Our clinics treat children who walk with a weak or crouching knee, and therapists now support each step by hand.
We need a pair of powered leg braces, thigh to foot, with a battery that the child wears.

1. Volume is 200 sets a year, each fitted to one child.
2. The reference child is 1.30 m tall. It is 340 mm from knee axis to sole. The leg is 117 mm across 250 mm above the knee, 86 mm at the knee and 74 mm at mid-calf. The shoe takes a 200 mm insole.
3. Wearers weigh up to 70 kg, which means a lower leg and shoe of 4.2 kg.
4. Each knee gets 12 N m peak, 9 N m rated and 370 degrees a second, to help or to resist. The child starts every movement, and the device follows the phases of the step. Without power the leg must swing freely.
5. The knee moves from straight to at least 100 degrees, and never more than 10 degrees past straight.
6. The ankle yields at least 15 degrees toes up and 5 toes down, and springs back.
7. At the knee, nothing stands more than 110 mm outward or 70 mm inward from the middle of the joint. The heel is raised by 12 mm at most.
8. The complete set weighs no more than 5 kg.
9. One charge gives six hours of walking.
10. Protection is IP44. IEC 60601-1 applies, including hot surfaces and trapped fingers.
11. Materials, bought parts and outside work cost no more than €7,000 a set.
12. We are an orthopaedic device maker. In house or at regular suppliers we have machining, gear cutting, sheet metal, casting, moulding, laminating, thermoforming, printing, sewing and electronics assembly.

**Design reasoning**

**What the knee asks**

The heaviest lower leg is 4.2 kg. With its centre about 170 mm below the knee, holding it level takes 4.2 × 9.81 × 0.17 = 7.0 N m. The brace below the knee adds about 0.6 kg at 200 mm, or 1.2 N m. That is 8.2 N m against the 9 N m rating.

The child leads, so the drive must turn easily from the knee side. A strain-wave gear gives the ratio in one stage, but its friction resists the child, and two of them would eat into the €7,000. A direct drive is ruled out by size: a flat 50 mm motor peaks at 0.7 N m, a seventeenth of what I need. I choose plain spur gears and that frameless motor.

Two spur stages would need about 7.2:1 each. With 17 teeth of module 0.8 on the last pinion, its wheel would be 98 mm across, beside a knee 86 mm wide. Three stages fit: 27:83, 17:69 and 17:70, in all 51.4:1. At an assumed 88% efficiency, 12 N m asks 12 / (51.4 × 0.88) = 0.27 N m of the motor, just over its steady 0.25. At 370 degrees a second it turns at 3,170 rpm, and an unloaded motor reaches 5,250 on 25.2 V.

**Thin beside the knee, long up the thigh**

Motor and gears could share the knee axis. But the windings are 16 mm deep, the gear faces 12.7, the output bearings 10 and the walls 3.3. That is 42 of the 49 mm between the brace and the 110 mm limit, before any clearance or circuit board. I lay the train up the thigh instead, with shafts 34.8, 64.9 and 97.9 mm above the knee. The wheels lie at different heights, so they can overlap in plan, and the drive board sits above the motor. The housing is 35 mm thick over its ridge and 38.5 over the button's collar. Its inner face is 61 mm from the middle of the knee, so the outermost point is at 99.5 mm.

A second motor on the inner side would break the 70 mm limit. A plain stainless hinge with a bronze sleeve goes there, and ends about 62 mm from the middle.

The last wheel only swings, so it is a sector. At 12 N m its teeth carry 12 / 0.028 = 430 N, and the pinion's bending stress is 430 / (6.5 × 0.8 × 0.30) = 275 MPa. That calls for case-hardened 16MnCr5. The output shaft is 42CrMo4. Sector and drive arm are pressed onto its 14 mm hexagons, because torque reverses at every step and would work a loose fit.

At each end of travel, 0 and 104 degrees, the sector meets a polyurethane wedge sized for 4 N m a degree, so full drive torque presses 3 degrees into it. Met 3 degrees early, the wedge would take all 12 N m at straight, and with the heaviest lower leg held level the knee would stop about 2 degrees short. A hardened 6 mm pin follows 8 degrees later. I allow 30 N m there, which is 1,150 N on the pin. By then the wedge, 8 degrees deep, pushes back with another 32 N m, or nearly 1,800 N. Together they put about 1,900 N on the inner output bearing, twice its static rating of near 900, so a blow that hard can dent its races, and a larger bearing must replace it.

**From the gears into a child's leg**

A milled 7075 arm leaves the shaft and grips a 19 × 4 mm aluminium upright in a channel. At the upright's M5 holes, 12 N m gives 51 MPa. A blow that loads wedge and pin fully, 62 N m, gives about 260 MPa, and 6061-T6 yields at 275. The upright is therefore 7075-T6, which yields near 500. That is too hard for clinch nuts, so the arm's M5 threads are cut in the upright itself. On the thigh, two M5 screws and an M4 tab 88 mm away take the reaction: 136 N at 12 N m. The M5 screws clamp aluminium sleeves, so the nylon under them doesn't creep. The knee strap carries drive torque too, so where it and its loop tab are fixed to the shell, the fabric is doubled under two rivets with washers.

The arm passes close to the housing. I keep its block 1.5 to 2 mm from the round lower end and from a bay in the rear flank, so that a fingertip can't enter.

For the ankle I compare a pivot with a spring and a bending leaf. The pivot adds bearings and width inside a shoe. The leaf runs behind the calf, round the heel and under the sole. In carbon it would be lighter, but each child's length and angle would need a mould. Sprung stainless, 28 × 2.5 mm, is cut and bent to measure and weighs about 160 g. With 169 mm free to bend it gives 0.7 N m a degree. Its stress is E·t·θ/2L: 370 MPa at 15 degrees and 500 at 20. It has holes only at its ends, where a keeper and the sole hold it flat.

**Two hundred different pairs**

Every child's shells differ. Laminating or thermoforming needs a cast for each leg. Nylon powder printing works from a scan, and puts flats, recesses and insert holes straight into the 4 mm wall. Covers, footplates, holster and battery case are printed too, as their numbers don't repay injection tools. The chassis and gear case are milled, since their bearing seats need machining anyway. Only the small bumper and the silicone button get moulds. Straps, liners and footbeds are cut flat.

**Power, sensing and cables**

Cells on the legs would have to be swung at every step, so they ride on the back: seven 18650 cells, 25.2 V and 3.5 Ah, or 88 Wh. One four-core cable runs to each leg, with 280 mm free behind the hip. Nothing rigid joins the legs. A force film under each footbed reports the step. Its 2.2 mm cable crosses the knee in a 130 mm loop, of which a straight knee uses 123. Magnetic sensors read rotor and knee.

A swinging knee generates 15 V at 370 degrees a second, below the rail. If the cells refuse braking current, a 22 ohm resistor on the chassis takes it at 31 V, which is 44 W. Resisting 12 N m at 370 degrees a second can return 12 × 6.46 × 0.88 = 68 W before the motor's losses. Winding and board lose only about 12 W of that, so the resistor must give way to one of 14 ohm, which takes 69 W at 31 V and must be rated for it.

**Putting it together**

Bearings and pins go into the chassis, then the four shafts. Two dowels guide the gear case before its stator reaches the rotor's magnets. Boards and cover follow, and the arm is drawn on by its own screw, so the bearings take none of that force. The unit then goes on the thigh shell and the upright on the calf shell. For service, ten screws open the cover. The gear case screws enter from the thigh side, so gear work means taking the unit off the brace.

**Against the brief**

- Fit: met as drawn. Shells come from a scan. Inside the liners they are 117 mm across 250 mm above the knee, 86 at the knee and 74 at 120 mm below it. Knee axis to footbed is 340 mm, and footplate and rubber toe together are 200 mm long. Volume isn't shown: printing time for 800 shells a year has to be worked out.
- Torque and speed: peak and speed are met by calculation, but resisting at both when the cells refuse current needs the stronger brake resistor. The rating is open: a steady 9 N m can be held for about a quarter of an hour by estimate, to be tested. Is that long enough, or must the chassis shed more heat?
- Wearer's lower leg: not shown on the reference child's leg length. 8.2 N m against 9 leaves under a tenth, and the leg's centre and the brace's mass are estimates that must be measured. A taller wearer's leg has its centre further down: at 220 mm, 4.2 kg takes 9.1 N m before the brace is added, which is over the rating though under the peak. Is a short hold enough there?
- Child leads, step sensing and free swing: there is no brake. Drag and step detection are to be tested. Support when power or torque fails in mid-step is missed: the knee can fold. Each motor needs a circuit apart from its drive board's bridge, with its own reserve, that shorts the windings until the foot lifts. That circuit, the size of its reserve and how it senses the foot without the drive board have to be worked out, and how far it slows a 70 kg wearer must be tested.
- Knee travel: met for bending, 104 degrees, and for fully straight, as the wedge is first met there. The limit past straight is to be tested: the pin stops the sector at 8 degrees, and arm, upright and shells must give less than the 2 degrees left in a blow. At 62 N m the 36 mm of upright between arm and calf screws can take 62,000 × 36 / (71,700 × 2,286) = 0.0136 rad, or 0.8 degrees, of that. Kneeling and squatting are missed: the pins aren't meant for them. Children do both, so pins, output bearing, arm, upright and the screws into both shells must be sized for a 70 kg squat, whose torque has to be worked out; the unit may grow.
- Ankle: met, 20 degrees up and 10 down. There is no stop, and 20 degrees comes close to the steel's fatigue strength, so going beyond it must stay rare. A deep squat does go beyond, and a stop would then put the child's weight on the printed shells. Instead the strut is a wear part. The force film and footbed are glued over its sole screws and are replaced with it, at an interval that bending tests past 20 degrees must set before release.
- Size: met as drawn, 99.5 mm outward, about 63 inward, and 9.2 under the heel.
- Mass: met as drawn, 2 × (600 + 400 + 380 + 220) + 1,000 = 4,200 g by budget. If the unit grows for the squat, size and mass must be checked again.
- Six hours: 88 Wh allows 14.7 W. I estimate about 8 W of motor and board losses in gait. Work done on the legs and gear friction come on top, and have to be worked out. To be tested.
- IP44: to be tested. Gaskets, lip seal and sealed sockets are meant for rain, not a shower.
- IEC 60601-1: torque fades out when the chassis reaches 48 °C. The liners, worn for hours, may reach only 43 °C. Behind the nose of the arm's block the gap closes to 12 mm as the knee bends. A finger needs 25, so it must be widened or guarded. Heat and the other finger gaps are to be tested. The pack's button cuts both drives, but a child can't reach it, so a red stop button is sewn to the front of the left shoulder strap. Its contact is normally closed: a press or a broken cable opens the pack board's switch. The switch then stays open until the pack's button is turned off and on, so the drives don't start again when the child lets go. The cable is stitched down along the strap and sealed into the holster's top, where a cable tie, not in the model yet, must take the pull. Pressed in mid-step, the button lets the knee fold as any loss of power does.
- €7,000: not costed. Spur gears, stock bearings, printed shells and a steel leaf serve it.

The model that follows has no circuit that shorts the windings, no parts sized for a squat, no safe finger gap behind the nose of the arm's block and no brake resistor for full torque. All four hold up its release.

design.py (build123d, millimetres) builds the pieces and their assembly, and ends with product, the parts list, where each made piece names the folder of its shop programs. Its other words: bodies: what moves as one, the first standing still; joins: how the copies of a body hold; joints: a tree, each at 0 in the pose drawn; stops: copies that meet at the end of a range; couples: gears, screws, belts and cables; cables: drawn only; order: each copy with the way it comes from, and how far; show: about six seconds of the product at work; stands: false if it is held, hung or bolted down; mounted: what a wall, door or bench holds; bends: pressed aside as the other moves; yearly: how many are made in a year; spec: the ratings, loads, sizes and flows of such a product; drives: what moves each axis; tools: tool points with their payload. Part 1 of 4:

FILE: design.py
"""A pair of powered knee-ankle-foot orthoses for a child, with the battery pack."""

import functools
import math

from build123d import *


LEFT_KNEE_AT, LEFT_ROLL, LEFT_HIP, LEFT_FLEX = (-6, -70, 352), 5, 22.5, 13
RIGHT_KNEE_AT, RIGHT_YAW, RIGHT_ROLL, RIGHT_HIP, RIGHT_FLEX = (77, 97, 350), -22, -3, 15.5, 65
TORSO_AT, TORSO_YAW = (91, -10, 734), 20
PACK_AT, PACK_LEAN = (148, 0, 2), 11
KNEE_RANGE, TOES_UP, TOES_DOWN = 104, 20, 10

# ---- Knee unit. Its own frame: X up the gear train from the knee axis, Y forward, Z out from the leg.
UNIT_OUT, UNIT_BEND = 61, 12  # its inner face from the middle of the knee; the bend at the motor
UNIT_R, UNIT_HIGH = 34, 107  # its lower end is round about the knee axis; its length above the bend
UNIT_HALVES = (UNIT_R, 30, 23)  # half widths at the knee, the bend and the top
UNIT_CORNERS = (100, 9, 9, 200)
# The round runs on into a bay in the rear flank, so that the arm's gap stays the same through the whole range.
BAY_R, BAY_Y, BAY_TO, BAY_RUN_OUT, BAY_BLEND = 34.5, -28.4, 42, 35, 8  # radius, floor, its end, the angle at which it runs out
BAY_TOP, BAY_RISE, BAY_LEAN = 15, 11, 30  # above the arm the cover leans out again
FLOOR, RIM, RIM_TOP, BOSS_TOP, EDGE_BEVEL = 1.5, 2.4, 5.5, 9, 2  # chassis
MILL_R, LEAD_IN = 2.2, 0.3
GASKET_T, GASKET_GAP, GASKET_W = 2, 1.35, 2  # foam, squeezed by a third
WALL = 1.8
COVER_FOOT = RIM_TOP + GASKET_GAP
COVER_ROWS = [(16, 0), (19.6, 0.3), (23, 1.2), (25.9, 3.1), (28, 5.9), (29.4, 9.1), (30.3, 12.5), (30.6, 14.3), (30.8, 16)]  # height, inset
ROOM_ROWS = [(15.5, WALL), (19, 2.05), (22.2, 2.85), (24.6, 4.4), (26.4, 6.7), (27.7, 9.6), (28.5, 12.7), (28.8, 14.4), (29, 16)]
RIDGE_ROWS = [(27, 18.5, 15, 70), (30, 16.5, 12.5, 63), (32.5, 15, 11, 53), (34.3, 13.2, 9.5, 44), (35, 10.5, 7.5, 38)]  # height, half width, lower end, upper end
CHANNEL_ROWS = [(26.5, 15.5, 11.5, 48), (29.5, 14.5, 10.3, 42), (31.7, 13, 9, 36), (33.2, 10.5, 7, 30)]  # inside the ridge
DISH_FROM, DISH_TO, DISH_W, DISH_DEPTH = -4, 27, 15, 0.5  # a shallow oval in the ridge, over the knee axis
RIB_FROM, RIB_TO, RIB_PITCH, RIB_R, RIB_Z = 35, 67, 9.5, 3.6, 30.4
NOSE = (84, 116, 1.5, 20, 28)  # from, to, rear side, front side, top
NOSE_PAD, NOSE_PAD_TOP = [(73, 24.7, 1.5), (86, 9, 10), (95, 6, 20), (109, 6, 3), (109, 22.4, 3)], 31.5  # a raised pad round the nose's screw: its corners and their radii
SOCKET_Y, SOCKET_Z, NOSE_WALL = 9, 15, 13
SOCKET_D, SOCKET_FLATS, SOCKET_FLANGE, SOCKET_WALL, SOCKET_FRONT = 9, 8.2, 11.5, 5, 2.4  # push-pull connector, size 0T, fitted from behind its wall
SOCKET_L, SOCKET_CUPS, PLUG_NOSE, SOCKET_NUT = 15, 3, 9, (12, 2)
PLUG_D, PLUG_L = 9.5, 43
SCOOP_AT, SCOOP_R = (100.5, -5), 5
BUTTON_X, BUTTON_D, BUTTON_RIM, BUTTON_DOME, COLLAR_D, COLLAR_TOP = 57, 17, 37, 1.2, 23, 38.5  # the collar stands over the dome, and takes a knock
BUTTON_HOLE, BUTTON_LIP, BUTTON_SQUEEZE, BUTTON_GAP = 14, 1, 0.3, 0.4
PORT_X, PORT_Y, PORT_Z, PORT_TURN = 28, -31, 25.2, 65
PORT_D, PORT_BOSS, PORT_WALL = 6.4, 10.4, 3  # the foot cable's socket passes through
CLIP_FROM, CLIP_TO, CLIP_Y, CLIP_Z = 50, 24, -12.6, 29.6  # a channel in the ridge holds that cable over gears and motor, from below the bend to above it
FENCE_X, FENCE_T, FENCE_FOOT, GATE = 35.5, 1.5, 11.5, (-9, 12.5)  # a wall keeps the leads' loops in the board's room; the flat cable runs straight through its gate
KNEE_SCREWS = [(x, s * y) for x, y in ((-17, 20), (18, 23)) for s in (1, -1)]
WAIST_SCREWS = [(79, 25.6), (79, -25.6)]
UPPER_SCREWS = [(28, 23), (28, -23), (97, 18.5), (96, -18.5)]
KNEE_SEAT, LONG_SEAT, COVER_BOSS_R = 25.8, 24, 3
SEALING_WASHER = (2.7, 6, 0.5)  # under each cover screw

# ---- Gear train, 51.4 : 1. Module, pinion teeth, wheel teeth.
FIRST, SECOND, THIRD = (0.6, 27, 83), (0.7, 17, 69), (0.8, 17, 70)
BACKLASH, PRESS, LIGHT_PRESS = 0.05, 0.02, 0.01
SLOW_X = THIRD[0] * (THIRD[1] + THIRD[2]) / 2
FAST_X = SLOW_X + SECOND[0] * (SECOND[1] + SECOND[2]) / 2
MOTOR_X = FAST_X + FIRST[0] * (FIRST[1] + FIRST[2]) / 2
SMALL, ROTOR_BEARING, INNER_BEARING, OUTER_BEARING = (5, 13, 4), (8, 16, 5), (17, 26, 5), (12, 21, 5)  # 695, 688, 6803, 6801
LOW_SEAT, INNER_SEAT, HIGH_SEAT = 1.5, 4, 27.1  # the lower bearings' shoulders, and the top of the upper bearings
SMALL_WAVE, ROTOR_WAVE = (12.6, 10, 0.2, 0.8), (15.6, 12.8, 0.2, 0.9)  # wave washers over the fast shafts' upper bearings: outside, bore, sheet, working height
# The output shaft bears side loads, and is held both ways: inward by its collar and the chassis, outward by sector, spacer and the gear case.
OUTPUT_SHIM = (18, 20.8, 0.5)  # over its outer bearing, chosen to leave under 0.05 of end play: bore, outside, thickness
SLIDE, CASE_LEAD = 0.01, 0.6  # the upper bearings slide in their seats, H7
SEAL_D, SEAL_W, SEAL_LEAD = 23, 3, 0.5
FAST_WHEEL_Z, FAST_WHEEL_W, SLOW_WHEEL_Z, SLOW_WHEEL_W = 5.8, 2.2, 16.8, 4
HUB_D, HUB_L, WHEEL_BORE, WHEEL_WEB, WHEEL_RIM = 13, 6, 8, 1.5, 2
ROTOR_PINION, FAST_PINION, SLOW_PINION = (5.7, 9.3), (16.5, 21.1), (9.5, SLOW_WHEEL_Z)
SECTOR_Z, SECTOR_W, SECTOR_HALF, SECTOR_HUB, SECTOR_WEB = 9.8, 6.5, 68, 22, 2.5
HEXAGON, HEX_PRESS, HEX_LEAD = 14, 0.03, 0.6  # sector and arm are pressed on, so that the reversing torque finds no play
WHEEL_KEY, ROTOR_KEY = (2, 5, 1.2), (3, 8, 1.8)  # DIN 6885: width, length, depth in the shaft
STATOR_Z, STATOR_D, STACK, END_TURNS, AIR_D, ROTOR_D, ROTOR_BORE = 14, 50, 8, 4, 35, 33.8, 26  # frameless motor 50 x 8; its end turns keep 1 from aluminium and 2 from steel
STATOR_SLOTS, ROTOR_POLES = 18, 20
ROTOR_SEAT_D, ROTOR_HUB_Z, ROTOR_HUB_TOP = 10, 10.5, 21.7
MAGNET_D, MAGNET_H, MAGNET_FOOT = 6, 2.5, 25.5
STEEL_END = MAGNET_FOOT + 0.5  # a steel shaft only centres its magnet, and leaves it its field
# Past each end of the range the sector squeezes a wedge of hard polyurethane against the gear case's post, at 4 N m a degree.
# The drive's 12 N m press 3 degrees into it; a free swing spends up to 2 J in the wedge before it meets a hardened pin.
BUMPER_FROM, BUMPER_TO, BUMPER_L, BUMPER_SPAN = 14, 22.3, 8, 30  # radii, height and angle; it is met at the range's end
BEAD, BEAD_D, BEAD_PRESS, POST_R = (18.5, 1.7), 5, 0.2, 25.5  # a bead holds it in the post
STOP_R, STOP_PIN, STOP_L, OVERRUN = 26, 6, 16, 8  # the pin bears 30 N m
FLANK = SECTOR_HALF + KNEE_RANGE / 2
POST_ANGLE, STOP_ANGLE = FLANK + BUMPER_SPAN, FLANK + OVERRUN + math.degrees(math.asin(STOP_PIN / 2 / STOP_R))
STOPS = [(STOP_R * math.cos(math.radians(STOP_ANGLE)), s * STOP_R * math.sin(math.radians(STOP_ANGLE))) for s in (1, -1)]
DECK, DECK_TOP, DECK_R, SPINE_W, SPINE_TOP, WING_FOOT = 21.3, 23.8, 16, 8, 28.9, 17.3  # gear case
RING_FOOT, RING_TOP, RING_R, RING_GAP, BRIDGE, BRIDGE_HALF, ISLAND = 12.5, 23.2, 26.3, 13, 27, 10, 24.6
LEG_R, LOW_LEG, MID_LEG, HIGH_LEG = 3.2, (-24, 5.5), (49.5, 24.7), (127.8, 5.5)
CASE_SCREWS = [(x, s * y) for x, y in (LOW_LEG, MID_LEG, HIGH_LEG) for s in (1, -1)]
DOWELS, DOWEL_L = [(LOW_LEG[0], 0), (HIGH_LEG[0], 0)], 16  # they guide the gear case before the stator reaches the rotor
# The dowel at the knee places the gear case; the one at the motor only keeps it from turning, in a slot along the line between the two.
DOWEL_SLOT, SLOT_DRILL = (3.4, 3.02), 2.8  # length and width, and the hole that it is milled out from
MOUNTS = [(111, 12.5), (111, -12.5)]
SENSOR_Z, SENSOR_T, SENSOR_SPAN, SENSOR_HALF = 30, 1, (-7, 116), 8
SENSOR_SCREWS = [(20, 0), (44.5, 0), (85, 0)]
PHASE_PLUG, FLAT_PLUG, HEAT_PLUG, FOOT_PLUG, SUPPLY_PLUG, PLUG_TOP = -20.5, 1, 7.5, 13.5, 19.5, 11  # along the drive board's middle
DRIVE_BOARD, DRIVE_BOARD_X, DRIVE_HOLES, BOARD_T = (53, 39), 64.5, (45, 27), 1.6
BRAKE_PLUG, BRAKE_AT, BRAKE_Z = (2.3, -9.8), (62, 5), 4  # the brake resistor's header, and its screw and shelf on the chassis, under the board
SINK_X, GAP_PAD, PAD_SQUEEZE = 52, (9, 12, 1), 0.2  # the bridge's heat goes down through a soft pad into a pedestal on that shelf
TO220_W, TO220_TAB, TO220_T, TO220_LEGS, TO220_LEG_Z, TO220_SPAN = 10, 1.3, 4.4, 5.08, 2.6, (-2.8, 3.5, 12.2, 16)  # from its hole: the tab's end, the body's ends and the legs' end

# ---- Drive arm and upright. X up the shank, Y forward, Z as in the unit.
ARM_FOOT, ARM_NECK, ARM_TOP, ARM_HUB = -7, -1, 11, 28
ARM_FROM, ARM_W, ARM_BACK, ARM_FLARES = -88, 25, 13, (-36, -24)
ARM_GAP, ARM_NOSE, ARM_TO = 2, -11, -47.5  # no finger enters between the block's nose and the unit; behind the nose a finger's room of 12 is always left
ARM_SCREWS, ARM_HOLES, ARM_HOLE_Y, ARM_SEAT = (-57, -77), (-45, -67, -84), 8, 6.2
UPRIGHT_W, UPRIGHT_T, UPRIGHT_FROM, UPRIGHT_TO = 19, 4, -296, -50
UPRIGHT_SUNK, UPRIGHT_DOMED = (-124, -287), -205
PAD_D, PAD_PLATE, PAD_T, PAD_LIP, PAD_HOLE = 76, 2.5, 6, 3, 18
HUB_WASHER_D, HUB_WASHER_T = 17, 3.2

# ---- Brace. X backward, Y to the wearer's right, Z up from the knee axis; drawn for the left leg.
SHELL_T, LINER_T = 4, 4
THIGH, CALF = (51, 1 / 16), (51, 1 / 20)  # outer radius at the knee's height, and its growth upward
THIGH_FORWARD, THIGH_LEAN, CALF_BACK, CALF_OUT, CALF_LEAN = 20, 2, 8, 2, 3
THIGH_SWELL = [(15, 1.2), (26, 2.9), (51, 1.6), (76, 0.3), (105, 0.6), (140, 1.3), (175, 1.5), (208, 2.9), (233, 1.6), (258, 0.2), (280, 1)]  # height, fullness
CALF_SWELL = [(-305, 2), (-280, 1.2), (-255, 0), (-220, 0.3), (-185, 1.8), (-149, 2.4), (-124, 1.25), (-99, 0.2), (-70, 0), (-40, 0)]
# Trim lines: angle from the back (negative on the outer side), height, corner radius.
THIGH_TRIM = [(-131, 24, 8), (-108, 24, 6), (-96, 43, 14), (-58, 45, 20), (-22, 86, 25), (26, 86, 25), (62, 32, 18), (128, 24, 8), (126, 261, 10), (40, 264, 60), (-40, 270, 60), (-92, 273, 50), (-126, 260, 8)]
THIGH_LINER_TRIM = [(-150, 20, 12), (-110, 20, 6), (-97, 41, 14), (-58, 42, 20), (-22, 78, 25), (26, 78, 25), (62, 27, 18), (146, 18, 12), (146, 105, 80), (137, 160, 80), (135, 268, 14), (40, 274, 60), (-35, 284, 60), (-97, 290, 30), (-135, 250, 14), (-137, 160, 80), (-149, 100, 80)]
CALF_TRIM = [(-121, -66, 4), (-60, -64, 20), (0, -72, 40), (45, -64, 20), (68, -49, 10), (114, -52, 12), (111, -230, 100), (122, -298, 8), (55, -298, 20), (0, -290, 20), (-50, -299, 20), (-110, -299, 8), (-119, -200, 100)]
CALF_LINER_TRIM = [(-122, -47, 16), (-80, -43, 20), (-45, -59, 20), (0, -66, 40), (45, -58, 20), (68, -44, 10), (128, -45, 16), (127, -240, 80), (148, -303, 10), (50, -301, 20), (0, -262, 22), (-50, -301, 20), (-156, -303, 10), (-131, -235, 60), (-135, -130, 100)]
STRAP_W, STRAP_T, NAP, LOOP_WIRE, LOOP_SPAN, LEAD = 50, 1.5, 0.4, 3, 11, 2  # the nap of hook and loop lies between two layers
UPPER_STRAP_Z, KNEE_STRAP_Z, CALF_STRAP_Z = 233, 51, -124
UPPER_LOOP, UPPER_TAB = -120, 62  # where the loop lies, and how far the tab runs back round the leg
KNEE_STRAP_FROM, KNEE_LOOP, KNEE_TAB, KNEE_TIP = -101, 136, 55, 35
CALF_TAB, HUMP_AT, HUMP_R = 110, (5, -35.5), 20  # the calf strap rides over the upright
HOOK_L, HOOK_LAP, HOOK_T, HOOK_TIP = 75, 20, 1, 27  # a hook tab is sewn under each strap's end and runs on past it, with its hooks on the wrap; its round tip stands free for the fingers
LAP, LOOP_TAB_ARC = 14, 42  # how far a strap's end is sewn down on itself, and the loop tab's angle round the leg
THIGH_RIVETS = [(UPPER_STRAP_Z, -30), (UPPER_STRAP_Z, 30)]
CALF_RIVET, RIVET_GRIP = (CALF_STRAP_Z, 60), 5.7
ANCHORS, ANCHOR_HALF, ANCHOR_GRIP, ANCHOR_WASHER = (-119, 105), 12, 8, (4.3, 12, 1)  # the knee strap bears the drive's torque: each end is doubled, under two rivets and washers
BAR_W, BAR_T, BAR_HEAD, BAR_IN, BAR_GAP, JOGGLE, JOGGLE_ANGLE = 14, 3, 21, 57, 0.5, 8, 30  # inner hinge
UPPER_BAR_SCREWS, LOWER_BAR_SCREWS, BAR_END = (48, 68), (-62, -82), 8
SLEEVE_D, SLEEVE_FLANGE, INSERT_L = 7, 13, 5
ANKLE_Z, SOLE_Z, SOLE_T = -272, -343, 6
FOOT = [(38, 0), (27, -26), (0, -33), (-50, -35), (-100, -39), (-140, -29), (-162, 6), (-148, 31), (-105, 37), (-50, 29), (0, 32), (27, 26)]
HEEL_H, HEEL_WALL, HEEL_RUN, FOOTBED_T = 24, 3, -60, 3
# The plate lies flat in the shoe and ends behind the ball of the foot. Its upper face falls to a rubber toe, which rolls with the shoe.
RAMP_FROM, RAMP_ANGLE, RAMP_R, PLATE_TO = -61, 9, 40, -87
TOE_FROM, TOE_T = -66, 1.5  # the toe is bonded into a rebate under the plate
# The strut runs down behind the calf, round the heel and on under the sole: 0.7 N m a degree, 250 MPa at 10 degrees and 500 at 20.
# It has holes only at its two ends, where it isn't bent: at its root a keeper clamps it, with a screw on either side.
STRUT_W, STRUT_T, STRUT_R, STRUT_CORNER = 28, 2.5, 15, 5
STRUT_X, STRUT_TOP, STRUT_PAD, STRUT_LEAN = 41, -152, 36, 1  # its inner face at the heel, its upper end, its length on the calf shell and its lean
STRUT_SCREWS = [(7, 6), (7, -6)]  # from its top
KEEPER_W, KEEPER_T, KEEPER_SPAN, KEEPER_GAP = 12, 3, 40, 0.2
STRUT_BOW, HEEL_SLOT = 450, -262  # the shell falls away under the bent strut by this radius, and is open from this height down
TONGUE_TO, SOLE_SCREWS = -62, [(-42, 0), (-55, 7), (-55, -7)]  # its end under the sole
GUIDE_ANGLE, GUIDE_FROM, GUIDE_TO = -60, -262, -160
LEAD_D, LINK_D, LINK_SOCKET, LINK_PLUG = 2.2, 6, 20, 16  # the foot sensor's cable and its connector at the ankle
LINK_NECK = (5, 9, 11)  # a groove round its socket: diameter, from, to

# ---- Pack. X up the panel from the battery's foot, Y to the wearer's left, Z away from the back.
PANEL, PANEL_HALVES, PANEL_T, BACK_PAD_T = (22, 290), (64, 60), 3, 5
HOLSTER_W, HOLSTER_D, HOLSTER_R, HOLSTER_FROM, HOLSTER_TOP = 100, 50, 14, 29, 124
HOLSTER_BANDS, HOLSTER_SHELF, HOLSTER_WALL, TOP_WALL = (31, 47, 61), 81, 2.5, 5
HOLSTER_SCREWS = [(x, s * y) for x, y in ((40, 45.7), (105, 42.5)) for s in (1, -1)]
HOLSTER_BOSS, KEY_HOLE = 7.2, 8
PANEL_RIVETS = [(x, s * y) for x, y in ((160, 50), (215, 49)) for s in (1, -1)]
BATTERY_W, BATTERY_D, BATTERY_TOP, BATTERY_SCREWS, BATTERY_RIB = 82, 41, 78, (54, 70), 30
LID_T, LID_SPIGOT, BATTERY_LEAD_IN, BATTERY_KEY = 2, 1.8, 1.5, (4, 1.7)  # a rib lets the battery in one way round only: width, height
VENTS, VENT, MEMBRANE, CELL_RIBS = (14, -14), (14, 3), (19, 0.3), (13, 37)  # two slots in the battery's foot let a cell's gas out, away from the wearer
DOCK_Z, DOCK_NOSE, DOCK_SHROUD, DOCK_PINS = 20, (7, 14, 8), (10, 17, 11), 7  # the battery plugs itself in as it slides home
CHARGE_D, CHARGE_FLATS, CHARGE_FLANGE, CHARGE_WALL, CHARGE_FRONT, CHARGE_L, CAP_THREAD = 10, 9.2, 13, 3, 5, 13, 6  # M8 connector, 3 pins, which takes no leg's plug
CELL_D, CELL_L, CELL_FOOT, GUARD_T, SWITCH_L = 18.4, 65, 5, 3, 18  # 18650
PACK_BOARD, PACK_BOARD_AT, PACK_HOLES = (30, 74), (101, 0, 41), (22, 66)
PACK_PLUGS = {"left": (-8, 23), "button": (-9, 9), "charge": (-8, -9), "right": (-10, -23), "cells": (8, 0), "stop": (8, 20)}  # from the board's middle
TOP_ROW_Z, TOP_ROW = 16, {"left": 31, "button": 10.5, "charge": -10.5, "right": -31}
SHOULDER_W, SHOULDER_T, SHOULDER_TIP, SHOULDER_FROM, SHOULDER_SPLAY = 54, 5, (50, 30), (250, 32), 12
SHOULDER_RIVETS = [(16, 14), (16, -14)]
SHOULDER_ROWS = [(51, -90, 43, -18.5), (48, -85, 33, 1.5), (80, 0, 0, 0)]  # run, turn, inner radius, skew
WEB_W, WEB_T, WEB_R, CHEST_W, CHEST_AT, EYE_ANGLE = 25, 1, 2, 20, 70, 25
LOCK_BARS = ((11, SHOULDER_T + WEB_T + WEB_R), (24, 7))  # past the pad's tip, and above its underside
SIDE_ROWS = [(185, 180, WEB_R, 0), (37, -32, 12, -9), (64, -24, 12, 20), (66, -17, 12, 40), (42, -110, 12, 29), (45, 0, 0, 0)]
BUCKLE_BAR, SLIDER_AT = 19.6, 46
ELASTIC_AT, ELASTIC_W = 48, 10  # an elastic loop holds each side strap's tail down, past the pad's tip
HALT_AT, HALT_D, HALT_H, HALT_EARS = 58, 24, 10, (18, 40, 1.2)  # the stop button on the left shoulder strap: its way back from the pad's tip, its housing, and the ears that are sewn down
HALT_ENTRY, HALT_LEAD_Z = (20, 24), SHOULDER_T + LEAD_D / 2 + 0.5  # where its cable enters the holster's top, and the cable's height on the strap

BASE, HANG = (Align.CENTER, Align.CENTER, Align.MIN), (Align.CENTER, Align.CENTER, Align.MAX)
UPPER = Pos(MOTOR_X, 0) * Rot(0, 0, -UNIT_BEND)  # the unit above its bend
SIDEWAYS = Location(Plane((0, -UNIT_OUT, 0), x_dir=(0, 0, 1), z_dir=(0, -1, 0)))  # on the outer side of the left leg
UNIT = Rot(0, -UNIT_BEND, 0) * SIDEWAYS
THIGH_AXIS = Pos(-THIGH_FORWARD, 0, 0) * Rot(-THIGH_LEAN, 0, 0)
CALF_AXIS = Pos(CALF_BACK, -CALF_OUT, 0) * Rot(-CALF_LEAN, 0, 0)
UPRIGHT_FACE = ARM_NECK - UPRIGHT_T
ARM_CLOCK = UNIT_BEND - KNEE_RANGE / 2  # the sector's middle, from the arm's axis


# ================================================================ shared shapes
def sin(degrees):
    return math.sin(math.radians(degrees))


def cos(degrees):
    return math.cos(math.radians(degrees))


def tan(degrees):
    return math.tan(math.radians(degrees))


def upper(x, y):
    """A point of the unit's upper part, in the unit's frame."""
    return tuple((UPPER * Pos(x, y)).position)[:2]


def level(z):
    return Plane.XY.offset(z)


def at_height(points, z):
    return [(x, y, z) for x, y in points]


def sharp(sketch):
    """The corners of a sketch at which its edges don't run on smoothly."""
    corners = []
    for wire in sketch.wires():
        edges = wire.order_edges()
        corners += [a @ 1 for a, b in zip(edges, [*edges[1:], edges[0]]) if len(edges) > 1 and (a % 1).get_angle(b % 0) > 2]
    return [v for v in sketch.vertices() if any((Vector(v) - c).length < 1e-4 for c in corners)]


def rounded(corners, radii):
    with BuildSketch() as sketch:
        with BuildLine():
            FilletPolyline(*corners, radius=radii, close=True)
        make_face()
    face = sketch.sketch.face()
    return face if face.normal_at().Z > 0 else -face


def turned(profile):
    """A solid of revolution about Z from (radius, height) points."""
    with BuildPart() as piece:
        with BuildSketch(Plane.XZ):
            Polygon(*profile, align=None)
        revolve(axis=Axis.Z)
    return piece.part


def stepped(steps, foot):
    """The profile of a shaft from (diameter, top) steps, with a lead-in at both ends."""
    points, z = [(0, foot), (steps[0][0] / 2 - LEAD_IN, foot)], foot + LEAD_IN
    for d, top in steps:
        points += [(d / 2, z), (d / 2, top)]
        z = top
    r = steps[-1][0] / 2
    return [*points[:-1], (r, z - LEAD_IN), (r - LEAD_IN, z), (0, z)]


def seat(d, depth, lead=LEAD_IN):
    """A bore that runs down from z = 0, with its lead-in."""
    return turned([(0, 0), (d / 2 + lead, 0), (d / 2, -lead), (d / 2, -depth), (0, -depth)])


PITCH = {2: 0.4, 2.5: 0.45, 3: 0.5, 4: 0.7, 5: 0.8}


def tapped(d, depth):
    """A blind tapped hole that runs down from z = 0; the drill goes 1.6 pitches further and ends in its point."""
    core, end = (d - PITCH[d]) / 2, depth + 1.6 * PITCH[d]
    return turned([(0, 0), (d / 2, 0), (d / 2, -depth), (core, -depth), (core, -end), (0, -end - core / tan(70))])


def pin_hole(d, depth):
    """A reamed blind hole that runs down from z = 0."""
    core = d / 2 - 0.1
    return turned([(0, 0), (d / 2 + LEAD_IN, 0), (d / 2, -LEAD_IN), (d / 2, -depth), (core, -depth), (core, -depth - 0.6), (0, -depth - 0.6 - core / tan(70))])


def pin_slot(length, width, depth):
    """A blind slot along X that runs down from z = 0, milled out from a drilled hole."""
    with BuildPart() as slot:
        with BuildSketch():
            SlotOverall(length, width)
        extrude(amount=-depth)
        with BuildSketch(level(-LEAD_IN)):
            SlotOverall(length, width)
        extrude(amount=LEAD_IN, taper=-45)
        add(turned([(0, 0), (SLOT_DRILL / 2, 0), (SLOT_DRILL / 2, -depth), (0, -depth - SLOT_DRILL / 2 / tan(70))]))
    return slot.part


def sunk(d, depth):
    """A clearance hole for an ISO 10642 screw whose head lies at z = 0."""
    head, hole = 1.12 * d, {3: 1.7, 4: 2.25, 5: 2.75}[d]
    return turned([(0, 0), (head, 0), (hole, hole - head), (hole, -depth), (0, -depth)])


def toothed(module, teeth):
    """The outline of a 20 degree involute gear, with a tooth on +X."""
    pitch, base = module * teeth / 2, module * teeth / 2 * cos(20)
    root, tip = pitch - 1.25 * module, pitch + module
    involute = lambda r: math.sqrt((r / base) ** 2 - 1) - math.acos(base / r) if r > base else 0
    half = lambda r: math.degrees((math.pi * module / 2 - BACKLASH) / 2 / pitch + involute(pitch) - involute(r))
    start, edges = max(root, base), []
    for k in range(teeth):
        spot = lambda r, side, n=k: (r * cos(360 * n / teeth + side * half(r)), r * sin(360 * n / teeth + side * half(r)))
        for side in (-1, 1):
            edges.append(Edge.make_three_point_arc(spot(start, side), spot((start + tip) / 2, side), spot(tip, side)))
            if start > root:
                edges.append(Edge.make_line(spot(root, side), spot(start, side)))
        edges += [Edge.make_three_point_arc(spot(tip, -1), spot(tip, 0), spot(tip, 1)), Edge.make_three_point_arc(spot(root, 1), spot(root, 0, k + 0.5), spot(root, -1, k + 1))]
    face = Face(Wire(edges))
    return face if face.normal_at().Z > 0 else -face


def tip_d(module, teeth):
    return module * (teeth + 2)


def keyway(key, shaft_d, middle):
    """The slot in a shaft for a parallel key, on +X."""
    with BuildPart() as slot:
        with BuildSketch(Plane.YZ.offset(shaft_d / 2 - key[2])):
            with Locations((0, middle)):
                SlotOverall(key[1], key[0], rotation=90)
        extrude(amount=key[0])
    return slot.part


def hub_slot(key, bore):
    """How far from the axis the keyway in a hub reaches."""
    return bore / 2 - key[2] + key[0] + 0.2


# ================================================================ knee unit: housing
def banana(halves, low, high, radii):
    """The unit's bent outline, with a round lower end."""
    knee, bend, top = halves
    centre, mitre = knee - low, bend * tan(UNIT_BEND / 2)
    front, rear = (MOTOR_X + mitre, bend), (MOTOR_X - mitre, -bend)
    touch = [math.copysign(math.degrees(math.atan2(bend, x - centre) + math.acos(knee / math.hypot(bend, x - centre))), y) for x, y in (rear, front)]
    start, end = [(centre + knee * cos(angle), knee * sin(angle)) for angle in touch]
    with BuildSketch() as sketch:
        with BuildLine():
            FilletPolyline(start, rear, upper(high, -top), upper(high, top), front, end, radius=radii[::-1])
            ThreePointArc(end, (-low, 0), start)
        make_face()
    face = sketch.sketch.face()
    return face if face.normal_at().Z > 0 else -face


def outline(inset=0):
    radii = [max(r - inset, 2.5) if r < 150 else r + inset for r in UNIT_CORNERS]
    return banana([h - inset for h in UNIT_HALVES], UNIT_R - inset, UNIT_HIGH - inset - 0.6 * max(inset - 3, 0), radii)


def bay(inset=0):
    """What the rear flank gives up to the arm's block; inset carries it further into the unit."""
    x, y = BAY_TO + inset * tan(BAY_RUN_OUT / 2), BAY_Y + inset
    with BuildSketch() as sketch:
        Polygon((0, y), (0, y - 15), (x + 15 / tan(BAY_RUN_OUT), y - 15), (x, y), align=None)
        Circle(BAY_R - inset, mode=Mode.SUBTRACT)
        fillet(sketch.vertices().group_by(Axis.Y)[-1], BAY_BLEND)
    return sketch.sketch.face()


def skirt(inset=0):
    """The outline at the height of the arm's block."""
    with BuildSketch() as sketch:
        add(outline(inset))
        add(bay(inset), mode=Mode.SUBTRACT)
        fillet(sharp(sketch.sketch_local), 6 - inset)
    return sketch.sketch.face()


def cover_bay(inset=0):
    top = BAY_TOP + inset * tan(BAY_LEAN / 2)
    with BuildPart() as body:
        loft([bay(inset), Pos(0, 0, top) * bay(inset), Pos(0, 0, top + BAY_RISE) * bay(inset - BAY_RISE * tan(BAY_LEAN))], ruled=True)
    return body.part


def ridge(rows):
    with BuildPart() as body:
        loft([Pos(0, 0, z) * banana((half, half, half - 1), low, high, (100, 0.8 * half, 0.8 * half, 150)) for z, half, low, high in rows])
    return body.part


LONG_SCREWS = [*WAIST_SCREWS, *(upper(*p) for p in UPPER_SCREWS)]
BOARD_SCREWS = [upper(DRIVE_BOARD_X + a * DRIVE_HOLES[0] / 2, b * DRIVE_HOLES[1] / 2) for a in (-1, 1) for b in (-1, 1)]
GEAR_AXES = [(SLOW_X, 0), (FAST_X, 0), (MOTOR_X, 0)]
BRAKE = UPPER * Pos(*BRAKE_AT, BRAKE_Z) * Rot(0, 0, -90)
SINK = UPPER * Pos(SINK_X, 0, BOSS_TOP - GAP_PAD[2] + PAD_SQUEEZE)
BUMPERS = [Pos(0, 0, BOSS_TOP) * Rot(0, 0, POST_ANGLE), Pos(0, 0, BOSS_TOP + BUMPER_L) * Rot(0, 0, -POST_ANGLE) * Rot(180, 0, 0)]
BEADS = [tuple((place * Pos(BEAD)).position)[:2] for place in BUMPERS]
SOLID_BELOW, SOLID_ABOVE, PLINTH_HALF, PLINTH_L = -7.5, 92, 24.5, 20.5  # the chassis is full beyond these


@functools.cache
def make_left_chassis():
    with BuildPart() as chassis:
        extrude(skirt(), RIM_TOP)
        chamfer(chassis.faces().sort_by(Axis.Z)[0].edges(), EDGE_BEVEL)
        with BuildSketch(level(FLOOR)) as pocket:
            add(outline(RIM))
            with Locations((SOLID_BELOW - 30, 0), UPPER * Pos(SOLID_ABOVE + 30, 0)):
                Rectangle(60, 100, mode=Mode.SUBTRACT)
            with Locations((MID_LEG[0], -PLINTH_HALF)):  # behind the bay
                Rectangle(80, 20, align=(Align.MAX, Align.MAX), mode=Mode.SUBTRACT)
            Circle(INNER_BEARING[1] / 2 + 2.2, mode=Mode.SUBTRACT)
            reach = [Pos(x, s * (y + 6)) for x, y in (MID_LEG, WAIST_SCREWS[0]) for s in (1, -1)] + [UPPER * Pos(x, y + math.copysign(6, y)) for x, y in UPPER_SCREWS[:2]]
            with Locations(*reach):
                SlotCenterToCenter(12, 2 * LEG_R, rotation=90, mode=Mode.SUBTRACT)
            with Locations(*[UPPER * Pos(SOLID_ABOVE + 1, s * DRIVE_HOLES[1] / 2) for s in (1, -1)]):
                SlotCenterToCenter(2 * (SOLID_ABOVE + 1 - DRIVE_BOARD_X - DRIVE_HOLES[0] / 2), 5.4, mode=Mode.SUBTRACT)
            fillet(sharp(pocket.sketch_local), MILL_R)
            with Locations(*GEAR_AXES):
                Circle(SMALL[1] / 2 + 1.8, mode=Mode.SUBTRACT)
        extrude(amount=RIM_TOP, mode=Mode.SUBTRACT)
        with BuildSketch(level(FLOOR)) as plinth:  # under the output bearing and the stops
            with Locations((SOLID_BELOW - PLINTH_L / 2, 0)):
                Rectangle(PLINTH_L, 2 * PLINTH_HALF)
            add(outline(RIM), mode=Mode.INTERSECT)
            Circle(INNER_BEARING[1] / 2 + 2.2)
            fillet(sharp(plinth.sketch_local), MILL_R)
        with BuildSketch(level(FLOOR)):  # bosses
            with Locations(*CASE_SCREWS[2:4], *LONG_SCREWS):
                Circle(COVER_BOSS_R)
            with Locations(DOWELS[1]):
                SlotCenterToCenter(2 * HIGH_LEG[1], 2 * LEG_R, rotation=90)
            with Locations(*MOUNTS):
                Circle(4.3)
            with Locations(*BOARD_SCREWS):
                Circle(2.7)
        extrude(amount=BOSS_TOP - FLOOR)
        with BuildSketch(Plane(BRAKE)):  # the shelf
            with Locations(((TO220_SPAN[0] + TO220_SPAN[2]) / 2, TO220_W / 2 + 1)):
                RectangleRounded(TO220_SPAN[2] - TO220_SPAN[0] + 2, BRAKE_AT[0] - SINK_X + (TO220_W + GAP_PAD[0]) / 2 + 2, 3, align=(Align.CENTER, Align.MAX))
        extrude(amount=FLOOR - BRAKE_Z)
        with BuildSketch(Plane(SINK)):  # the pedestal
            RectangleRounded(*GAP_PAD[:2], 1)
        extrude(amount=BRAKE_Z - SINK.position.Z)
        with Locations(upper(*BRAKE_AT)):
            Hole(1.5)
        with Locations((0, 0, BOSS_TOP)):
            add(seat(INNER_BEARING[1] - LIGHT_PRESS, BOSS_TOP - INNER_SEAT), mode=Mode.SUBTRACT)
            Hole(SEAL_D / 2)
        with Locations(*at_height(GEAR_AXES, RIM_TOP)):
            add(seat(SMALL[1] - LIGHT_PRESS, RIM_TOP - LOW_SEAT), mode=Mode.SUBTRACT)
            Hole(5, RIM_TOP - LOW_SEAT + 0.4)
        for points, hole in (([*LONG_SCREWS, *BOARD_SCREWS], tapped(2.5, BOSS_THREAD)), (STOPS, seat(STOP_PIN - PRESS, BOSS_TOP)), (DOWELS, pin_hole(3, DOWEL_DEPTH))):
            with Locations(*at_height(points, BOSS_TOP)):
                add(hole, mode=Mode.SUBTRACT)
        with Locations(*[Pos(p) * Rot(180, 0, 0) for p in MOUNTS]):  # blind, so that neither water nor a long screw reaches the motor
            add(tapped(5, MOUNT_THREAD), mode=Mode.SUBTRACT)
        with Locations(upper(*SCOOP_AT)):
            Hole(2.25)
        with Locations(*[Pos(p) * Rot(180, 0, 0) for p in CASE_SCREWS]):
            add(sunk(3, BOSS_TOP), mode=Mode.SUBTRACT)
    return chassis.part


def make_right_chassis():
    return mirror(make_left_chassis(), Plane.XZ)


def make_gasket():
    with BuildPart() as gasket:
        with BuildSketch():
            add(skirt())
            add(skirt(GASKET_W), mode=Mode.SUBTRACT)
            with Locations(UPPER * Pos(SCOOP_AT[0] + 10, SCOOP_AT[1])):
                SlotCenterToCenter(20, 2 * (SCOOP_R + GASKET_W))
                SlotCenterToCenter(20, 2 * SCOOP_R, mode=Mode.SUBTRACT)
            add(outline(), mode=Mode.INTERSECT)
        extrude(amount=GASKET_T)
    return gasket.part


HIGH_SEATS = [(x, bearing[1] + SLIDE, HIGH_SEAT - bearing[2], HIGH_SEAT + high, round(bore))  # place, bore, its mouth and floor, hole behind it
              for x, bearing, (bore, high) in ((0, OUTER_BEARING, OUTPUT_SHIM[::2]), (SLOW_X, SMALL, SMALL_WAVE[1::2]), (FAST_X, SMALL, SMALL_WAVE[1::2]), (MOTOR_X, ROTOR_BEARING, ROTOR_WAVE[1::2]))]
ENTRY, GLUE_GAP, STATOR_RIM = 0.7, 0.05, 0.6
CASE_THREAD, BOSS_THREAD, MOUNT_THREAD, DOWEL_DEPTH = 8, 5.8, 6.3, 4
DOWEL_HOLE, SLOT_DEPTH, BEAD_HOLE = DOWEL_L - DOWEL_DEPTH + 0.5, DOWEL_L - DOWEL_DEPTH + 0.3, BUMPER_L + 0.3


def post():
    """The gear case's lowest leg: a wedge whose two faces back the bumpers."""
    corner, back = (POST_R * cos(POST_ANGLE), POST_R * sin(POST_ANGLE)), (LOW_LEG[0] - LEG_R, LOW_LEG[1] + LEG_R / 2)
    with BuildSketch() as wedge:
        add(rounded([(0, 0), corner, back, (back[0], -back[1]), (corner[0], -corner[1])], (1, 2, LEG_R, LEG_R, 2)))
        Circle(BUMPER_FROM, mode=Mode.SUBTRACT)
    return wedge.sketch


def make_gear_case():
    """Holds the outer bearing of every shaft and the stator, and stands on the chassis on four legs."""
    stack_top, heel = STATOR_Z + STACK, LOW_LEG[1] + 2.5
    with BuildSketch() as fan:  # it spans the post and the two lowest cover screws
        Polygon((0, 0), KNEE_SCREWS[0], (LOW_LEG[0], heel), (LOW_LEG[0], -heel), KNEE_SCREWS[1], align=None)
        offset(amount=LEG_R)
    with BuildPart() as case:
        with BuildSketch(level(DECK)) as deck:
            Circle(DECK_R)
            add(fan.sketch)
            for x, y in KNEE_SCREWS[2:]:
                with Locations((x / 2, y / 2)):
                    SlotCenterToCenter(math.hypot(x, y), 2 * LEG_R, rotation=math.degrees(math.atan2(y, x)))
            with Locations((MID_LEG[0], 0)):
                SlotCenterToCenter(2 * MID_LEG[1], 2 * LEG_R, rotation=90)
            with Locations((SLOW_X / 2, 0)):
                Rectangle(SLOW_X, SPINE_W)
            with Locations(((SLOW_X + FAST_X) / 2, 0)):
                SlotCenterToCenter(FAST_X - SLOW_X, 2 * BRIDGE_HALF)
            fillet(sharp(deck.sketch_local), MILL_R)
        extrude(amount=DECK_TOP - DECK)
        with BuildSketch(level(DECK)) as spine:  # it runs on as a bridge over the motor
            Circle(OUTER_BEARING[1] / 2 + 2)
            with Locations(GEAR_AXES[0]):
                Circle(SMALL[1] / 2 + 2.5)
            with Locations((FAST_X / 2, 0)):
                Rectangle(FAST_X, SPINE_W)
            with Locations(((FAST_X + MOTOR_X) / 2, 0)):
                SlotCenterToCenter(MOTOR_X - FAST_X, 2 * BRIDGE_HALF)
            with Locations(((MOTOR_X + HIGH_LEG[0]) / 2 - 2, 0)):
                RectangleRounded(HIGH_LEG[0] - MOTOR_X + 4, 2 * BRIDGE_HALF, LEG_R)
            fillet(sharp(spine.sketch_local), MILL_R)
        extrude(amount=SPINE_TOP - DECK)
        for foot, start in ((RING_FOOT, MOTOR_X), (DECK, FAST_X - LEG_R)):  # the ring round the stator, blended into its lug and into the deck
            with BuildSketch(level(foot)) as hoop:
                with Locations((MOTOR_X, 0)):
                    Circle(RING_R)
                with Locations(((start + HIGH_LEG[0] + LEG_R) / 2, 0)):
                    RectangleRounded(HIGH_LEG[0] + LEG_R - start, 2 * BRIDGE_HALF, LEG_R)
                fillet(sharp(hoop.sketch_local), MILL_R)
            extrude(amount=RING_TOP - foot)
        with BuildSketch(level(WING_FOOT)):
            with Locations(*KNEE_SCREWS):
                Circle(3)
        extrude(amount=DECK - WING_FOOT)
        with BuildSketch(level(BOSS_TOP)):  # legs
            add(post())
            with Locations(DOWELS[1]):
                SlotCenterToCenter(2 * HIGH_LEG[1], 2 * LEG_R, rotation=90)
            with Locations(*CASE_SCREWS[2:4]):
                Circle(3)
        extrude(amount=DECK - BOSS_TOP)
        with BuildSketch(level(SPINE_TOP)):
            with Locations(*SENSOR_SCREWS):
                Circle(2.2)
        extrude(amount=SENSOR_Z - SPINE_TOP)
        with Locations(Pos(MOTOR_X, 0, RING_FOOT) * Rot(180, 0, 0)):  # the stator's seat, bonded, and room for its end turns
            add(seat(STATOR_D + GLUE_GAP, stack_top - RING_FOOT), mode=Mode.SUBTRACT)
            Hole(STATOR_D / 2 - STATOR_RIM, ISLAND - RING_FOOT)
        with BuildSketch(level(ISLAND)):
            with Locations((MOTOR_X, 0)):
                Circle(STATOR_D / 2 - STATOR_RIM)
                Circle(AIR_D / 2 - 0.5, mode=Mode.SUBTRACT)
        extrude(amount=BRIDGE - ISLAND, mode=Mode.SUBTRACT)
        with Locations((MOTOR_X, 0, HIGH_SEAT - ROTOR_BEARING[2])):
            Cylinder(BRIDGE_HALF, ISLAND - HIGH_SEAT + ROTOR_BEARING[2], align=BASE)
        with Locations((MOTOR_X - RING_R, 0, RING_FOOT)):  # the ring opens beside the fast pinion
            Box(10, RING_GAP, DECK - RING_FOOT, align=BASE, mode=Mode.SUBTRACT)
        for x, d, mouth, floor, clear in HIGH_SEATS:
            with Locations(Pos(x, 0, mouth) * Rot(180, 0, 0)):
                add(seat(d, floor - mouth, CASE_LEAD), mode=Mode.SUBTRACT)
                Cylinder(d / 2 + ENTRY, 3, align=BASE, mode=Mode.SUBTRACT)
                Hole(clear / 2)
        for points, hole in ((CASE_SCREWS, tapped(3, CASE_THREAD)), (DOWELS[:1], pin_hole(3, DOWEL_HOLE)), (DOWELS[1:], pin_slot(*DOWEL_SLOT, SLOT_DEPTH))):
            with Locations(*[Pos(x, y, BOSS_TOP) * Rot(180, 0, 0) for x, y in points]):
                add(hole, mode=Mode.SUBTRACT)
        with Locations(*at_height(BEADS, BOSS_TOP)):
            Cylinder(BEAD_D / 2, BEAD_HOLE, align=BASE, mode=Mode.SUBTRACT)
        with Locations(*KNEE_SCREWS):
            Hole(1.25)
        with Locations(*SENSOR_SCREWS):
            Hole(1)
    return case.part


def flatted(d, flats):
    with BuildSketch() as barrel:
        Circle(d / 2)
        Rectangle(2 * d, flats, mode=Mode.INTERSECT)
    return barrel.sketch


def socket_hole(depth, d=SOCKET_D, flats=SOCKET_FLATS, flange=SOCKET_FLANGE, wall=SOCKET_WALL):
    """A socket's cut-out, down from z = 0: its flats keep the socket from turning, and the flange lies behind it."""
    with BuildPart() as hole:
        extrude(flatted(d + 0.2, flats + 0.2), -wall)
        with Locations((0, 0, -wall)):
            Cylinder(flange / 2 + 0.25, depth + 0.5 - wall, align=HANG)
    return hole.part


def along_clip(section, more=0):
    """A section, swept along the foot cable's way in the ridge."""
    with BuildPart() as body:
        with BuildLine(level(CLIP_Z)) as way:
            FilletPolyline((CLIP_FROM - more, CLIP_Y), (MOTOR_X + CLIP_Y * tan(UNIT_BEND / 2), CLIP_Y), upper(CLIP_TO + more, CLIP_Y), radius=40)
        sweep(Plane.YZ.offset(CLIP_FROM - more) * Pos(CLIP_Y, CLIP_Z) * section, path=way.wire())
    return body.part

@functools.cache
def make_left_cover():
    nose_from, nose_to, nose_rear, nose_front, nose_top = NOSE
    scoop, nose_y, nose_w = UPPER * Pos(SCOOP_AT[0] + 10, SCOOP_AT[1]), (nose_rear + nose_front) / 2, nose_front - nose_rear
    port = Pos(PORT_X, PORT_Y, PORT_Z) * Rot(90, 0, 0)
    with BuildSketch() as lips:
        with Locations((-0.7, 0.2)):
            Rectangle(5.6, 4.8)
    with BuildSketch() as groove:  # the cable is pressed in between the lips
        Circle(LEAD_D / 2 + 0.1)
        Rectangle(LEAD_D - 0.5, 2.5, align=(Align.CENTER, Align.MAX))
    with BuildPart() as room:
        extrude(outline(WALL), ROOM_ROWS[0][0])
        loft([Pos(0, 0, z) * outline(inset) for z, inset in ROOM_ROWS])
        add(cover_bay(WALL), mode=Mode.SUBTRACT)
        add(ridge(CHANNEL_ROWS))
        with Locations((0, 0, DECK_TOP)):
            Cylinder(OUTER_BEARING[1] / 2 + 2.5, SPINE_TOP + 0.4 - DECK_TOP, align=BASE)
        with Locations((MOTOR_X, 0, RING_FOOT)):  # it clears the stator's ring and the bridge
            Cylinder(RING_R + 0.3, RING_TOP + 0.3 - RING_FOOT, align=BASE)
            Box(HIGH_LEG[0] + 0.3 - MOTOR_X, 2 * BRIDGE_HALF + 0.6, SPINE_TOP + 0.3 - RING_FOOT, align=(Align.MIN, Align.CENTER, Align.MIN))
        with Locations((BUTTON_X, 0, SENSOR_Z)):
            Cylinder(BUTTON_D / 2 + 1.7, CHANNEL_ROWS[-1][0] - SENSOR_Z, align=BASE)
        add(along_clip(lips.sketch), mode=Mode.SUBTRACT)
        with Locations(*[UPPER * Pos(FENCE_X + FENCE_T / 2, y + math.copysign(15, y), FENCE_FOOT) for y in GATE]):
            Box(FENCE_T, 30, 25, align=BASE, mode=Mode.SUBTRACT)
        with Locations(port * Pos(0, 0, -PORT_WALL)):
            Cylinder(PORT_BOSS / 2 + 0.3, 2 * PORT_WALL, align=BASE, mode=Mode.SUBTRACT)
        with BuildSketch():
            with Locations(scoop):
                SlotCenterToCenter(20, 2 * (SCOOP_R + WALL))
            with Locations(UPPER * Pos(nose_to - NOSE_WALL + 5, 12)):
                Rectangle(10, 30)
        extrude(amount=40, mode=Mode.SUBTRACT)
        with BuildSketch(level(BOSS_TOP)):  # bosses, each tied to its wall
            with Locations(*[Pos(x, y + math.copysign(3, y)) for x, y in WAIST_SCREWS], *[UPPER * Pos(x, y + math.copysign(3, y)) for x, y in UPPER_SCREWS]):
                SlotCenterToCenter(6, 2 * COVER_BOSS_R + 0.6, rotation=90)
        extrude(amount=25, mode=Mode.SUBTRACT)
        with Locations(*at_height(KNEE_SCREWS, DECK_TOP), *at_height(LONG_SCREWS, LONG_SEAT - 1.5)):
            Cylinder(4.4, 10, align=BASE, mode=Mode.SUBTRACT)
    with BuildPart() as nose:
        with Locations(UPPER * Pos((nose_from + nose_to) / 2, nose_y, COVER_FOOT)):
            Box(nose_to - nose_from, nose_w, nose_top - COVER_FOOT, align=BASE)
        fillet([e for e in nose.edges() if e.center().Z > COVER_FOOT + 1], 2.5)
    with BuildPart() as pad:
        extrude(UPPER * Pos(0, 0, COVER_FOOT) * rounded([c[:2] for c in NOSE_PAD], [c[2] for c in NOSE_PAD]), NOSE_PAD_TOP - COVER_FOOT)
        fillet(pad.faces().sort_by(Axis.Z)[-1].edges(), 1)
    with BuildPart() as rib:
        with BuildSketch():
            Ellipse((RIB_TO - RIB_FROM) / 2 + 4, RIB_R)
            Rectangle(100, 10, align=(Align.CENTER, Align.MAX), mode=Mode.SUBTRACT)
        revolve(axis=Axis.X)
    with BuildPart() as cover:
        extrude(Pos(0, 0, COVER_FOOT) * outline(), COVER_ROWS[0][0] - COVER_FOOT)
        loft([Pos(0, 0, z) * outline(inset) for z, inset in COVER_ROWS])
        add(cover_bay(), mode=Mode.SUBTRACT)
        add(ridge(RIDGE_ROWS))
        with BuildSketch(level(RIDGE_ROWS[-1][0])):
            with Locations(((DISH_FROM + DISH_TO) / 2, 0)):
                SlotOverall(DISH_TO - DISH_FROM, DISH_W)
        extrude(amount=-DISH_DEPTH, taper=60, mode=Mode.SUBTRACT)
        add([nose.part, pad.part])
        with Locations(*[UPPER * Pos((RIB_FROM + RIB_TO) / 2, k * RIB_PITCH, RIB_Z) * Rot(-90, 0, 0) for k in (-1, 0, 1)]):
            add(rib.part)
        with Locations((BUTTON_X, 0, COLLAR_TOP)):
            add(turned([(0, 0), (COLLAR_D / 2 - 1.5, 0), (COLLAR_D / 2, -1.2), (COLLAR_D / 2 + 1.2, -6.5), (0, -6.5)]))
        with Locations(port):
            Cylinder(PORT_BOSS / 2, 16, align=HANG)
        add(room.part, mode=Mode.SUBTRACT)
        add(along_clip(groove.sketch, 3), mode=Mode.SUBTRACT)
        with BuildSketch():
            with Locations(scoop):
                SlotCenterToCenter(20, 2 * SCOOP_R)
        extrude(amount=40, mode=Mode.SUBTRACT)
        for points, z in ((KNEE_SCREWS, KNEE_SEAT), (LONG_SCREWS, LONG_SEAT)):
            with Locations(*at_height(points, z)):
                Cylinder(SEALING_WASHER[1] / 2 + 0.2, 12, align=BASE, mode=Mode.SUBTRACT)
                Cylinder(1.45, z - BOSS_TOP, align=HANG, mode=Mode.SUBTRACT)
        with Locations((BUTTON_X, 0, SENSOR_Z)):
            Cylinder(BUTTON_HOLE / 2, 12, align=BASE, mode=Mode.SUBTRACT)
        with Locations((BUTTON_X, 0, BUTTON_RIM - BUTTON_LIP)):
            Cylinder(BUTTON_D / 2 + 0.2, 4, align=BASE, mode=Mode.SUBTRACT)
        with Locations(UPPER * Pos(nose_to, SOCKET_Y, SOCKET_Z) * Rot(0, 90, 0)):
            add(socket_hole(NOSE_WALL), mode=Mode.SUBTRACT)
        with Locations(port):
            Cylinder(PORT_D / 2 + 1.1, 3, align=BASE, mode=Mode.SUBTRACT)
            Cylinder(PORT_D / 2, PORT_WALL, align=HANG, mode=Mode.SUBTRACT)
            with Locations((0, 0, -PORT_WALL)):  # the bush snaps in behind the wall
                Cylinder(PORT_D / 2 + 0.6, 8.5, align=HANG, mode=Mode.SUBTRACT)
    return cover.part


def make_right_cover():
    return mirror(make_left_cover(), Plane.XZ)


SWITCH_TOP = SENSOR_Z + SENSOR_T + 2
BUTTON_FLANGE = CHANNEL_ROWS[-1][0]


def make_button():
    """A silicone dome that grips the ridge between a lip and a flange; its stem stands over the switch and the lamp shines through it."""
    r, neck, lip, stem = BUTTON_D / 2, BUTTON_HOLE / 2 + BUTTON_SQUEEZE, BUTTON_RIM - BUTTON_LIP, SWITCH_TOP + BUTTON_GAP
    with BuildPart() as button:
        with BuildSketch(Plane.XZ):
            with BuildLine():
                Polyline((r, BUTTON_RIM), (r, lip), (neck, lip), (neck, BUTTON_FLANGE), (r, BUTTON_FLANGE), (r, BUTTON_FLANGE - 1), (neck - 1.5, BUTTON_FLANGE - 1),
                         (neck - 1.6, BUTTON_RIM - 0.3), (1.8, BUTTON_RIM), (1.5, stem), (0, stem), (0, BUTTON_RIM + BUTTON_DOME))
                TangentArc((0, BUTTON_RIM + BUTTON_DOME), (r, BUTTON_RIM), tangent=(1, 0))
            make_face()
        revolve(axis=Axis.Z)
    return button.part


def bare_board(length, width, thick, holes, hole_d, middle=(0, 0)):
    with BuildPart() as board:
        with BuildSketch():
            with Locations(middle):
                RectangleRounded(length, width, 3)
            with Locations(*holes):
                Circle(hole_d / 2, mode=Mode.SUBTRACT)
        extrude(amount=thick)
    return board.part


def corners(span):
    return [(a * span[0] / 2, b * span[1] / 2) for a in (-1, 1) for b in (-1, 1)]


def make_drive_board():
    return bare_board(*DRIVE_BOARD, BOARD_T, corners(DRIVE_HOLES), 2.7)


def make_sensor_board():
    return bare_board(SENSOR_SPAN[1] - SENSOR_SPAN[0], 2 * SENSOR_HALF, SENSOR_T, SENSOR_SCREWS, 2.2, (sum(SENSOR_SPAN) / 2, 0))


def make_pack_board():
    return bare_board(*PACK_BOARD, BOARD_T, corners(PACK_HOLES), 2.7)


# ================================================================ knee unit: gear train
LOW_TOP, HIGH_FOOT, ABUTMENT = LOW_SEAT + SMALL[2], HIGH_SEAT - SMALL[2], 7
SEAT_D = WHEEL_BORE + PRESS
SLOW_STEPS = [(SMALL[0], LOW_TOP), (ABUTMENT, SLOW_PINION[0]), (tip_d(*THIRD[:2]), SLOW_PINION[1]), (SEAT_D, SLOW_WHEEL_Z + HUB_L), (ABUTMENT, HIGH_FOOT), (SMALL[0], HIGH_SEAT)]
FAST_STEPS = [(SMALL[0], LOW_TOP), (ABUTMENT, FAST_WHEEL_Z), (SEAT_D, FAST_WHEEL_Z + HUB_L), (9.6, FAST_PINION[0]), (tip_d(*SECOND[:2]), FAST_PINION[1]), (ABUTMENT, HIGH_FOOT), (SMALL[0], HIGH_SEAT)]
ROTOR_STEPS = [(SMALL[0], LOW_TOP), (ABUTMENT, ROTOR_PINION[0]), (tip_d(*FIRST[:2]), ROTOR_PINION[1]), (13, ROTOR_HUB_Z), (ROTOR_SEAT_D + PRESS, HIGH_SEAT - ROTOR_BEARING[2]), (ROTOR_BEARING[0], STEEL_END)]
HEX_ROUND, HEX_TIP, HUB_THREAD = INNER_BEARING[0] - 2 * SEAL_LEAD, HEXAGON - 0.4, 12  # the hexagons' corners are turned off, and their ends lead in
SECTOR_TOP, OUTPUT_FOOT = SECTOR_Z + SECTOR_W, ARM_FOOT + 0.3
INNER_TOP, HEX_TOP, OUTPUT_COLLAR = INNER_SEAT + INNER_BEARING[2], SECTOR_TOP - 0.1, 19.5
OUTPUT_PROFILE = [(HEX_TIP, OUTPUT_FOOT), (HEX_ROUND, OUTPUT_FOOT + HEX_LEAD), (HEX_ROUND, ARM_NECK), (INNER_BEARING[0], ARM_NECK + SEAL_LEAD), (INNER_BEARING[0], INNER_TOP), (OUTPUT_COLLAR, INNER_TOP),
                  (OUTPUT_COLLAR, SECTOR_Z), (HEX_ROUND, SECTOR_Z), (HEX_ROUND, HEX_TOP - HEX_LEAD), (HEX_TIP, HEX_TOP), (OUTER_BEARING[0], HEX_TOP), (OUTER_BEARING[0], STEEL_END - LEAD_IN),
                  (OUTER_BEARING[0] - 2 * LEAD_IN, STEEL_END)]  # diameter, height
SLOW_KEY_Z, FAST_KEY_Z, ROTOR_KEY_Z = SLOW_WHEEL_Z + HUB_L / 2, FAST_WHEEL_Z + HUB_L / 2, (ROTOR_HUB_Z + ROTOR_HUB_TOP) / 2


def pinion_shaft(steps, gear, span, slot):
    with BuildPart() as shaft:
        add(turned(stepped([(min(d, gear[0] * (gear[1] - 3)), top) for d, top in steps], LOW_SEAT)))
        extrude(Pos(0, 0, span[0]) * toothed(*gear[:2]), span[1] - span[0])
        add(slot, mode=Mode.SUBTRACT)
    return shaft.part


def make_slow_shaft():
    return pinion_shaft(SLOW_STEPS, THIRD, SLOW_PINION, keyway(WHEEL_KEY, WHEEL_BORE, SLOW_KEY_Z))


def make_fast_shaft():
    return pinion_shaft(FAST_STEPS, SECOND, FAST_PINION, keyway(WHEEL_KEY, WHEEL_BORE, FAST_KEY_Z))


def make_rotor_shaft():
    with BuildPart() as shaft:
        add(pinion_shaft(ROTOR_STEPS, FIRST, ROTOR_PINION, keyway(ROTOR_KEY, ROTOR_SEAT_D, ROTOR_KEY_Z)))
        with Locations((0, 0, MAGNET_FOOT)):
            Cylinder((MAGNET_D + GLUE_GAP) / 2, MAGNET_H, align=BASE, mode=Mode.SUBTRACT)
    return shaft.part


def wheel_web(gear):
    """Inner radius of a wheel's rim, and the circle and diameter of its six lightening holes."""
    rim = round(gear[0] * (gear[2] / 2 - 1.25) - WHEEL_RIM)
    return rim, (rim + HUB_D / 2) / 2, 11


def wheel(gear, width):
    rim, circle, hole = wheel_web(gear)
    with BuildPart() as piece:
        extrude(toothed(gear[0], gear[2]), width)
        with Locations((0, 0, WHEEL_WEB)):
            Cylinder(rim, width, align=BASE, mode=Mode.SUBTRACT)
        Cylinder(HUB_D / 2, HUB_L, align=BASE)
        with PolarLocations(circle, 6, 30):
            Hole(hole / 2)
        with Locations((0, 0, HUB_L), Rot(180, 0, 0)):
            add(seat(WHEEL_BORE, HUB_L), mode=Mode.SUBTRACT)
        Box(hub_slot(WHEEL_KEY, WHEEL_BORE), WHEEL_KEY[0], 3 * HUB_L, align=(Align.MIN, Align.CENTER, Align.CENTER), mode=Mode.SUBTRACT)
    return piece.part


def make_fast_wheel():
    return wheel(FIRST, FAST_WHEEL_W)


def make_slow_wheel():
    return wheel(SECOND, SLOW_WHEEL_W)


def sector_blank():
    """The sector before its teeth are cut."""
    r = tip_d(THIRD[0], THIRD[2]) / 2
    with BuildPart() as blank:
        with BuildSketch() as fan:
            Circle(r)
            Polygon((0, 0), (60 * cos(SECTOR_HALF), -60 * sin(SECTOR_HALF)), (60, 0), (60 * cos(SECTOR_HALF), 60 * sin(SECTOR_HALF)), align=None, mode=Mode.INTERSECT)
            Circle(SECTOR_HUB / 2)
            fillet(fan.vertices().sort_by(Axis.X)[:2], 3.2)
        extrude(amount=SECTOR_W)
        with BuildSketch(level(SECTOR_WEB)) as recess:
            Circle(r - 4.3)
            Circle(SECTOR_HUB / 2, mode=Mode.SUBTRACT)
            Polygon((3.5, 0), (3.5 + 60 * cos(SECTOR_HALF), -60 * sin(SECTOR_HALF)), (60, 0), (3.5 + 60 * cos(SECTOR_HALF), 60 * sin(SECTOR_HALF)), align=None, mode=Mode.INTERSECT)
            fillet(sharp(recess.sketch_local), 3.2)
        extrude(amount=SECTOR_W, mode=Mode.SUBTRACT)
    return blank.part
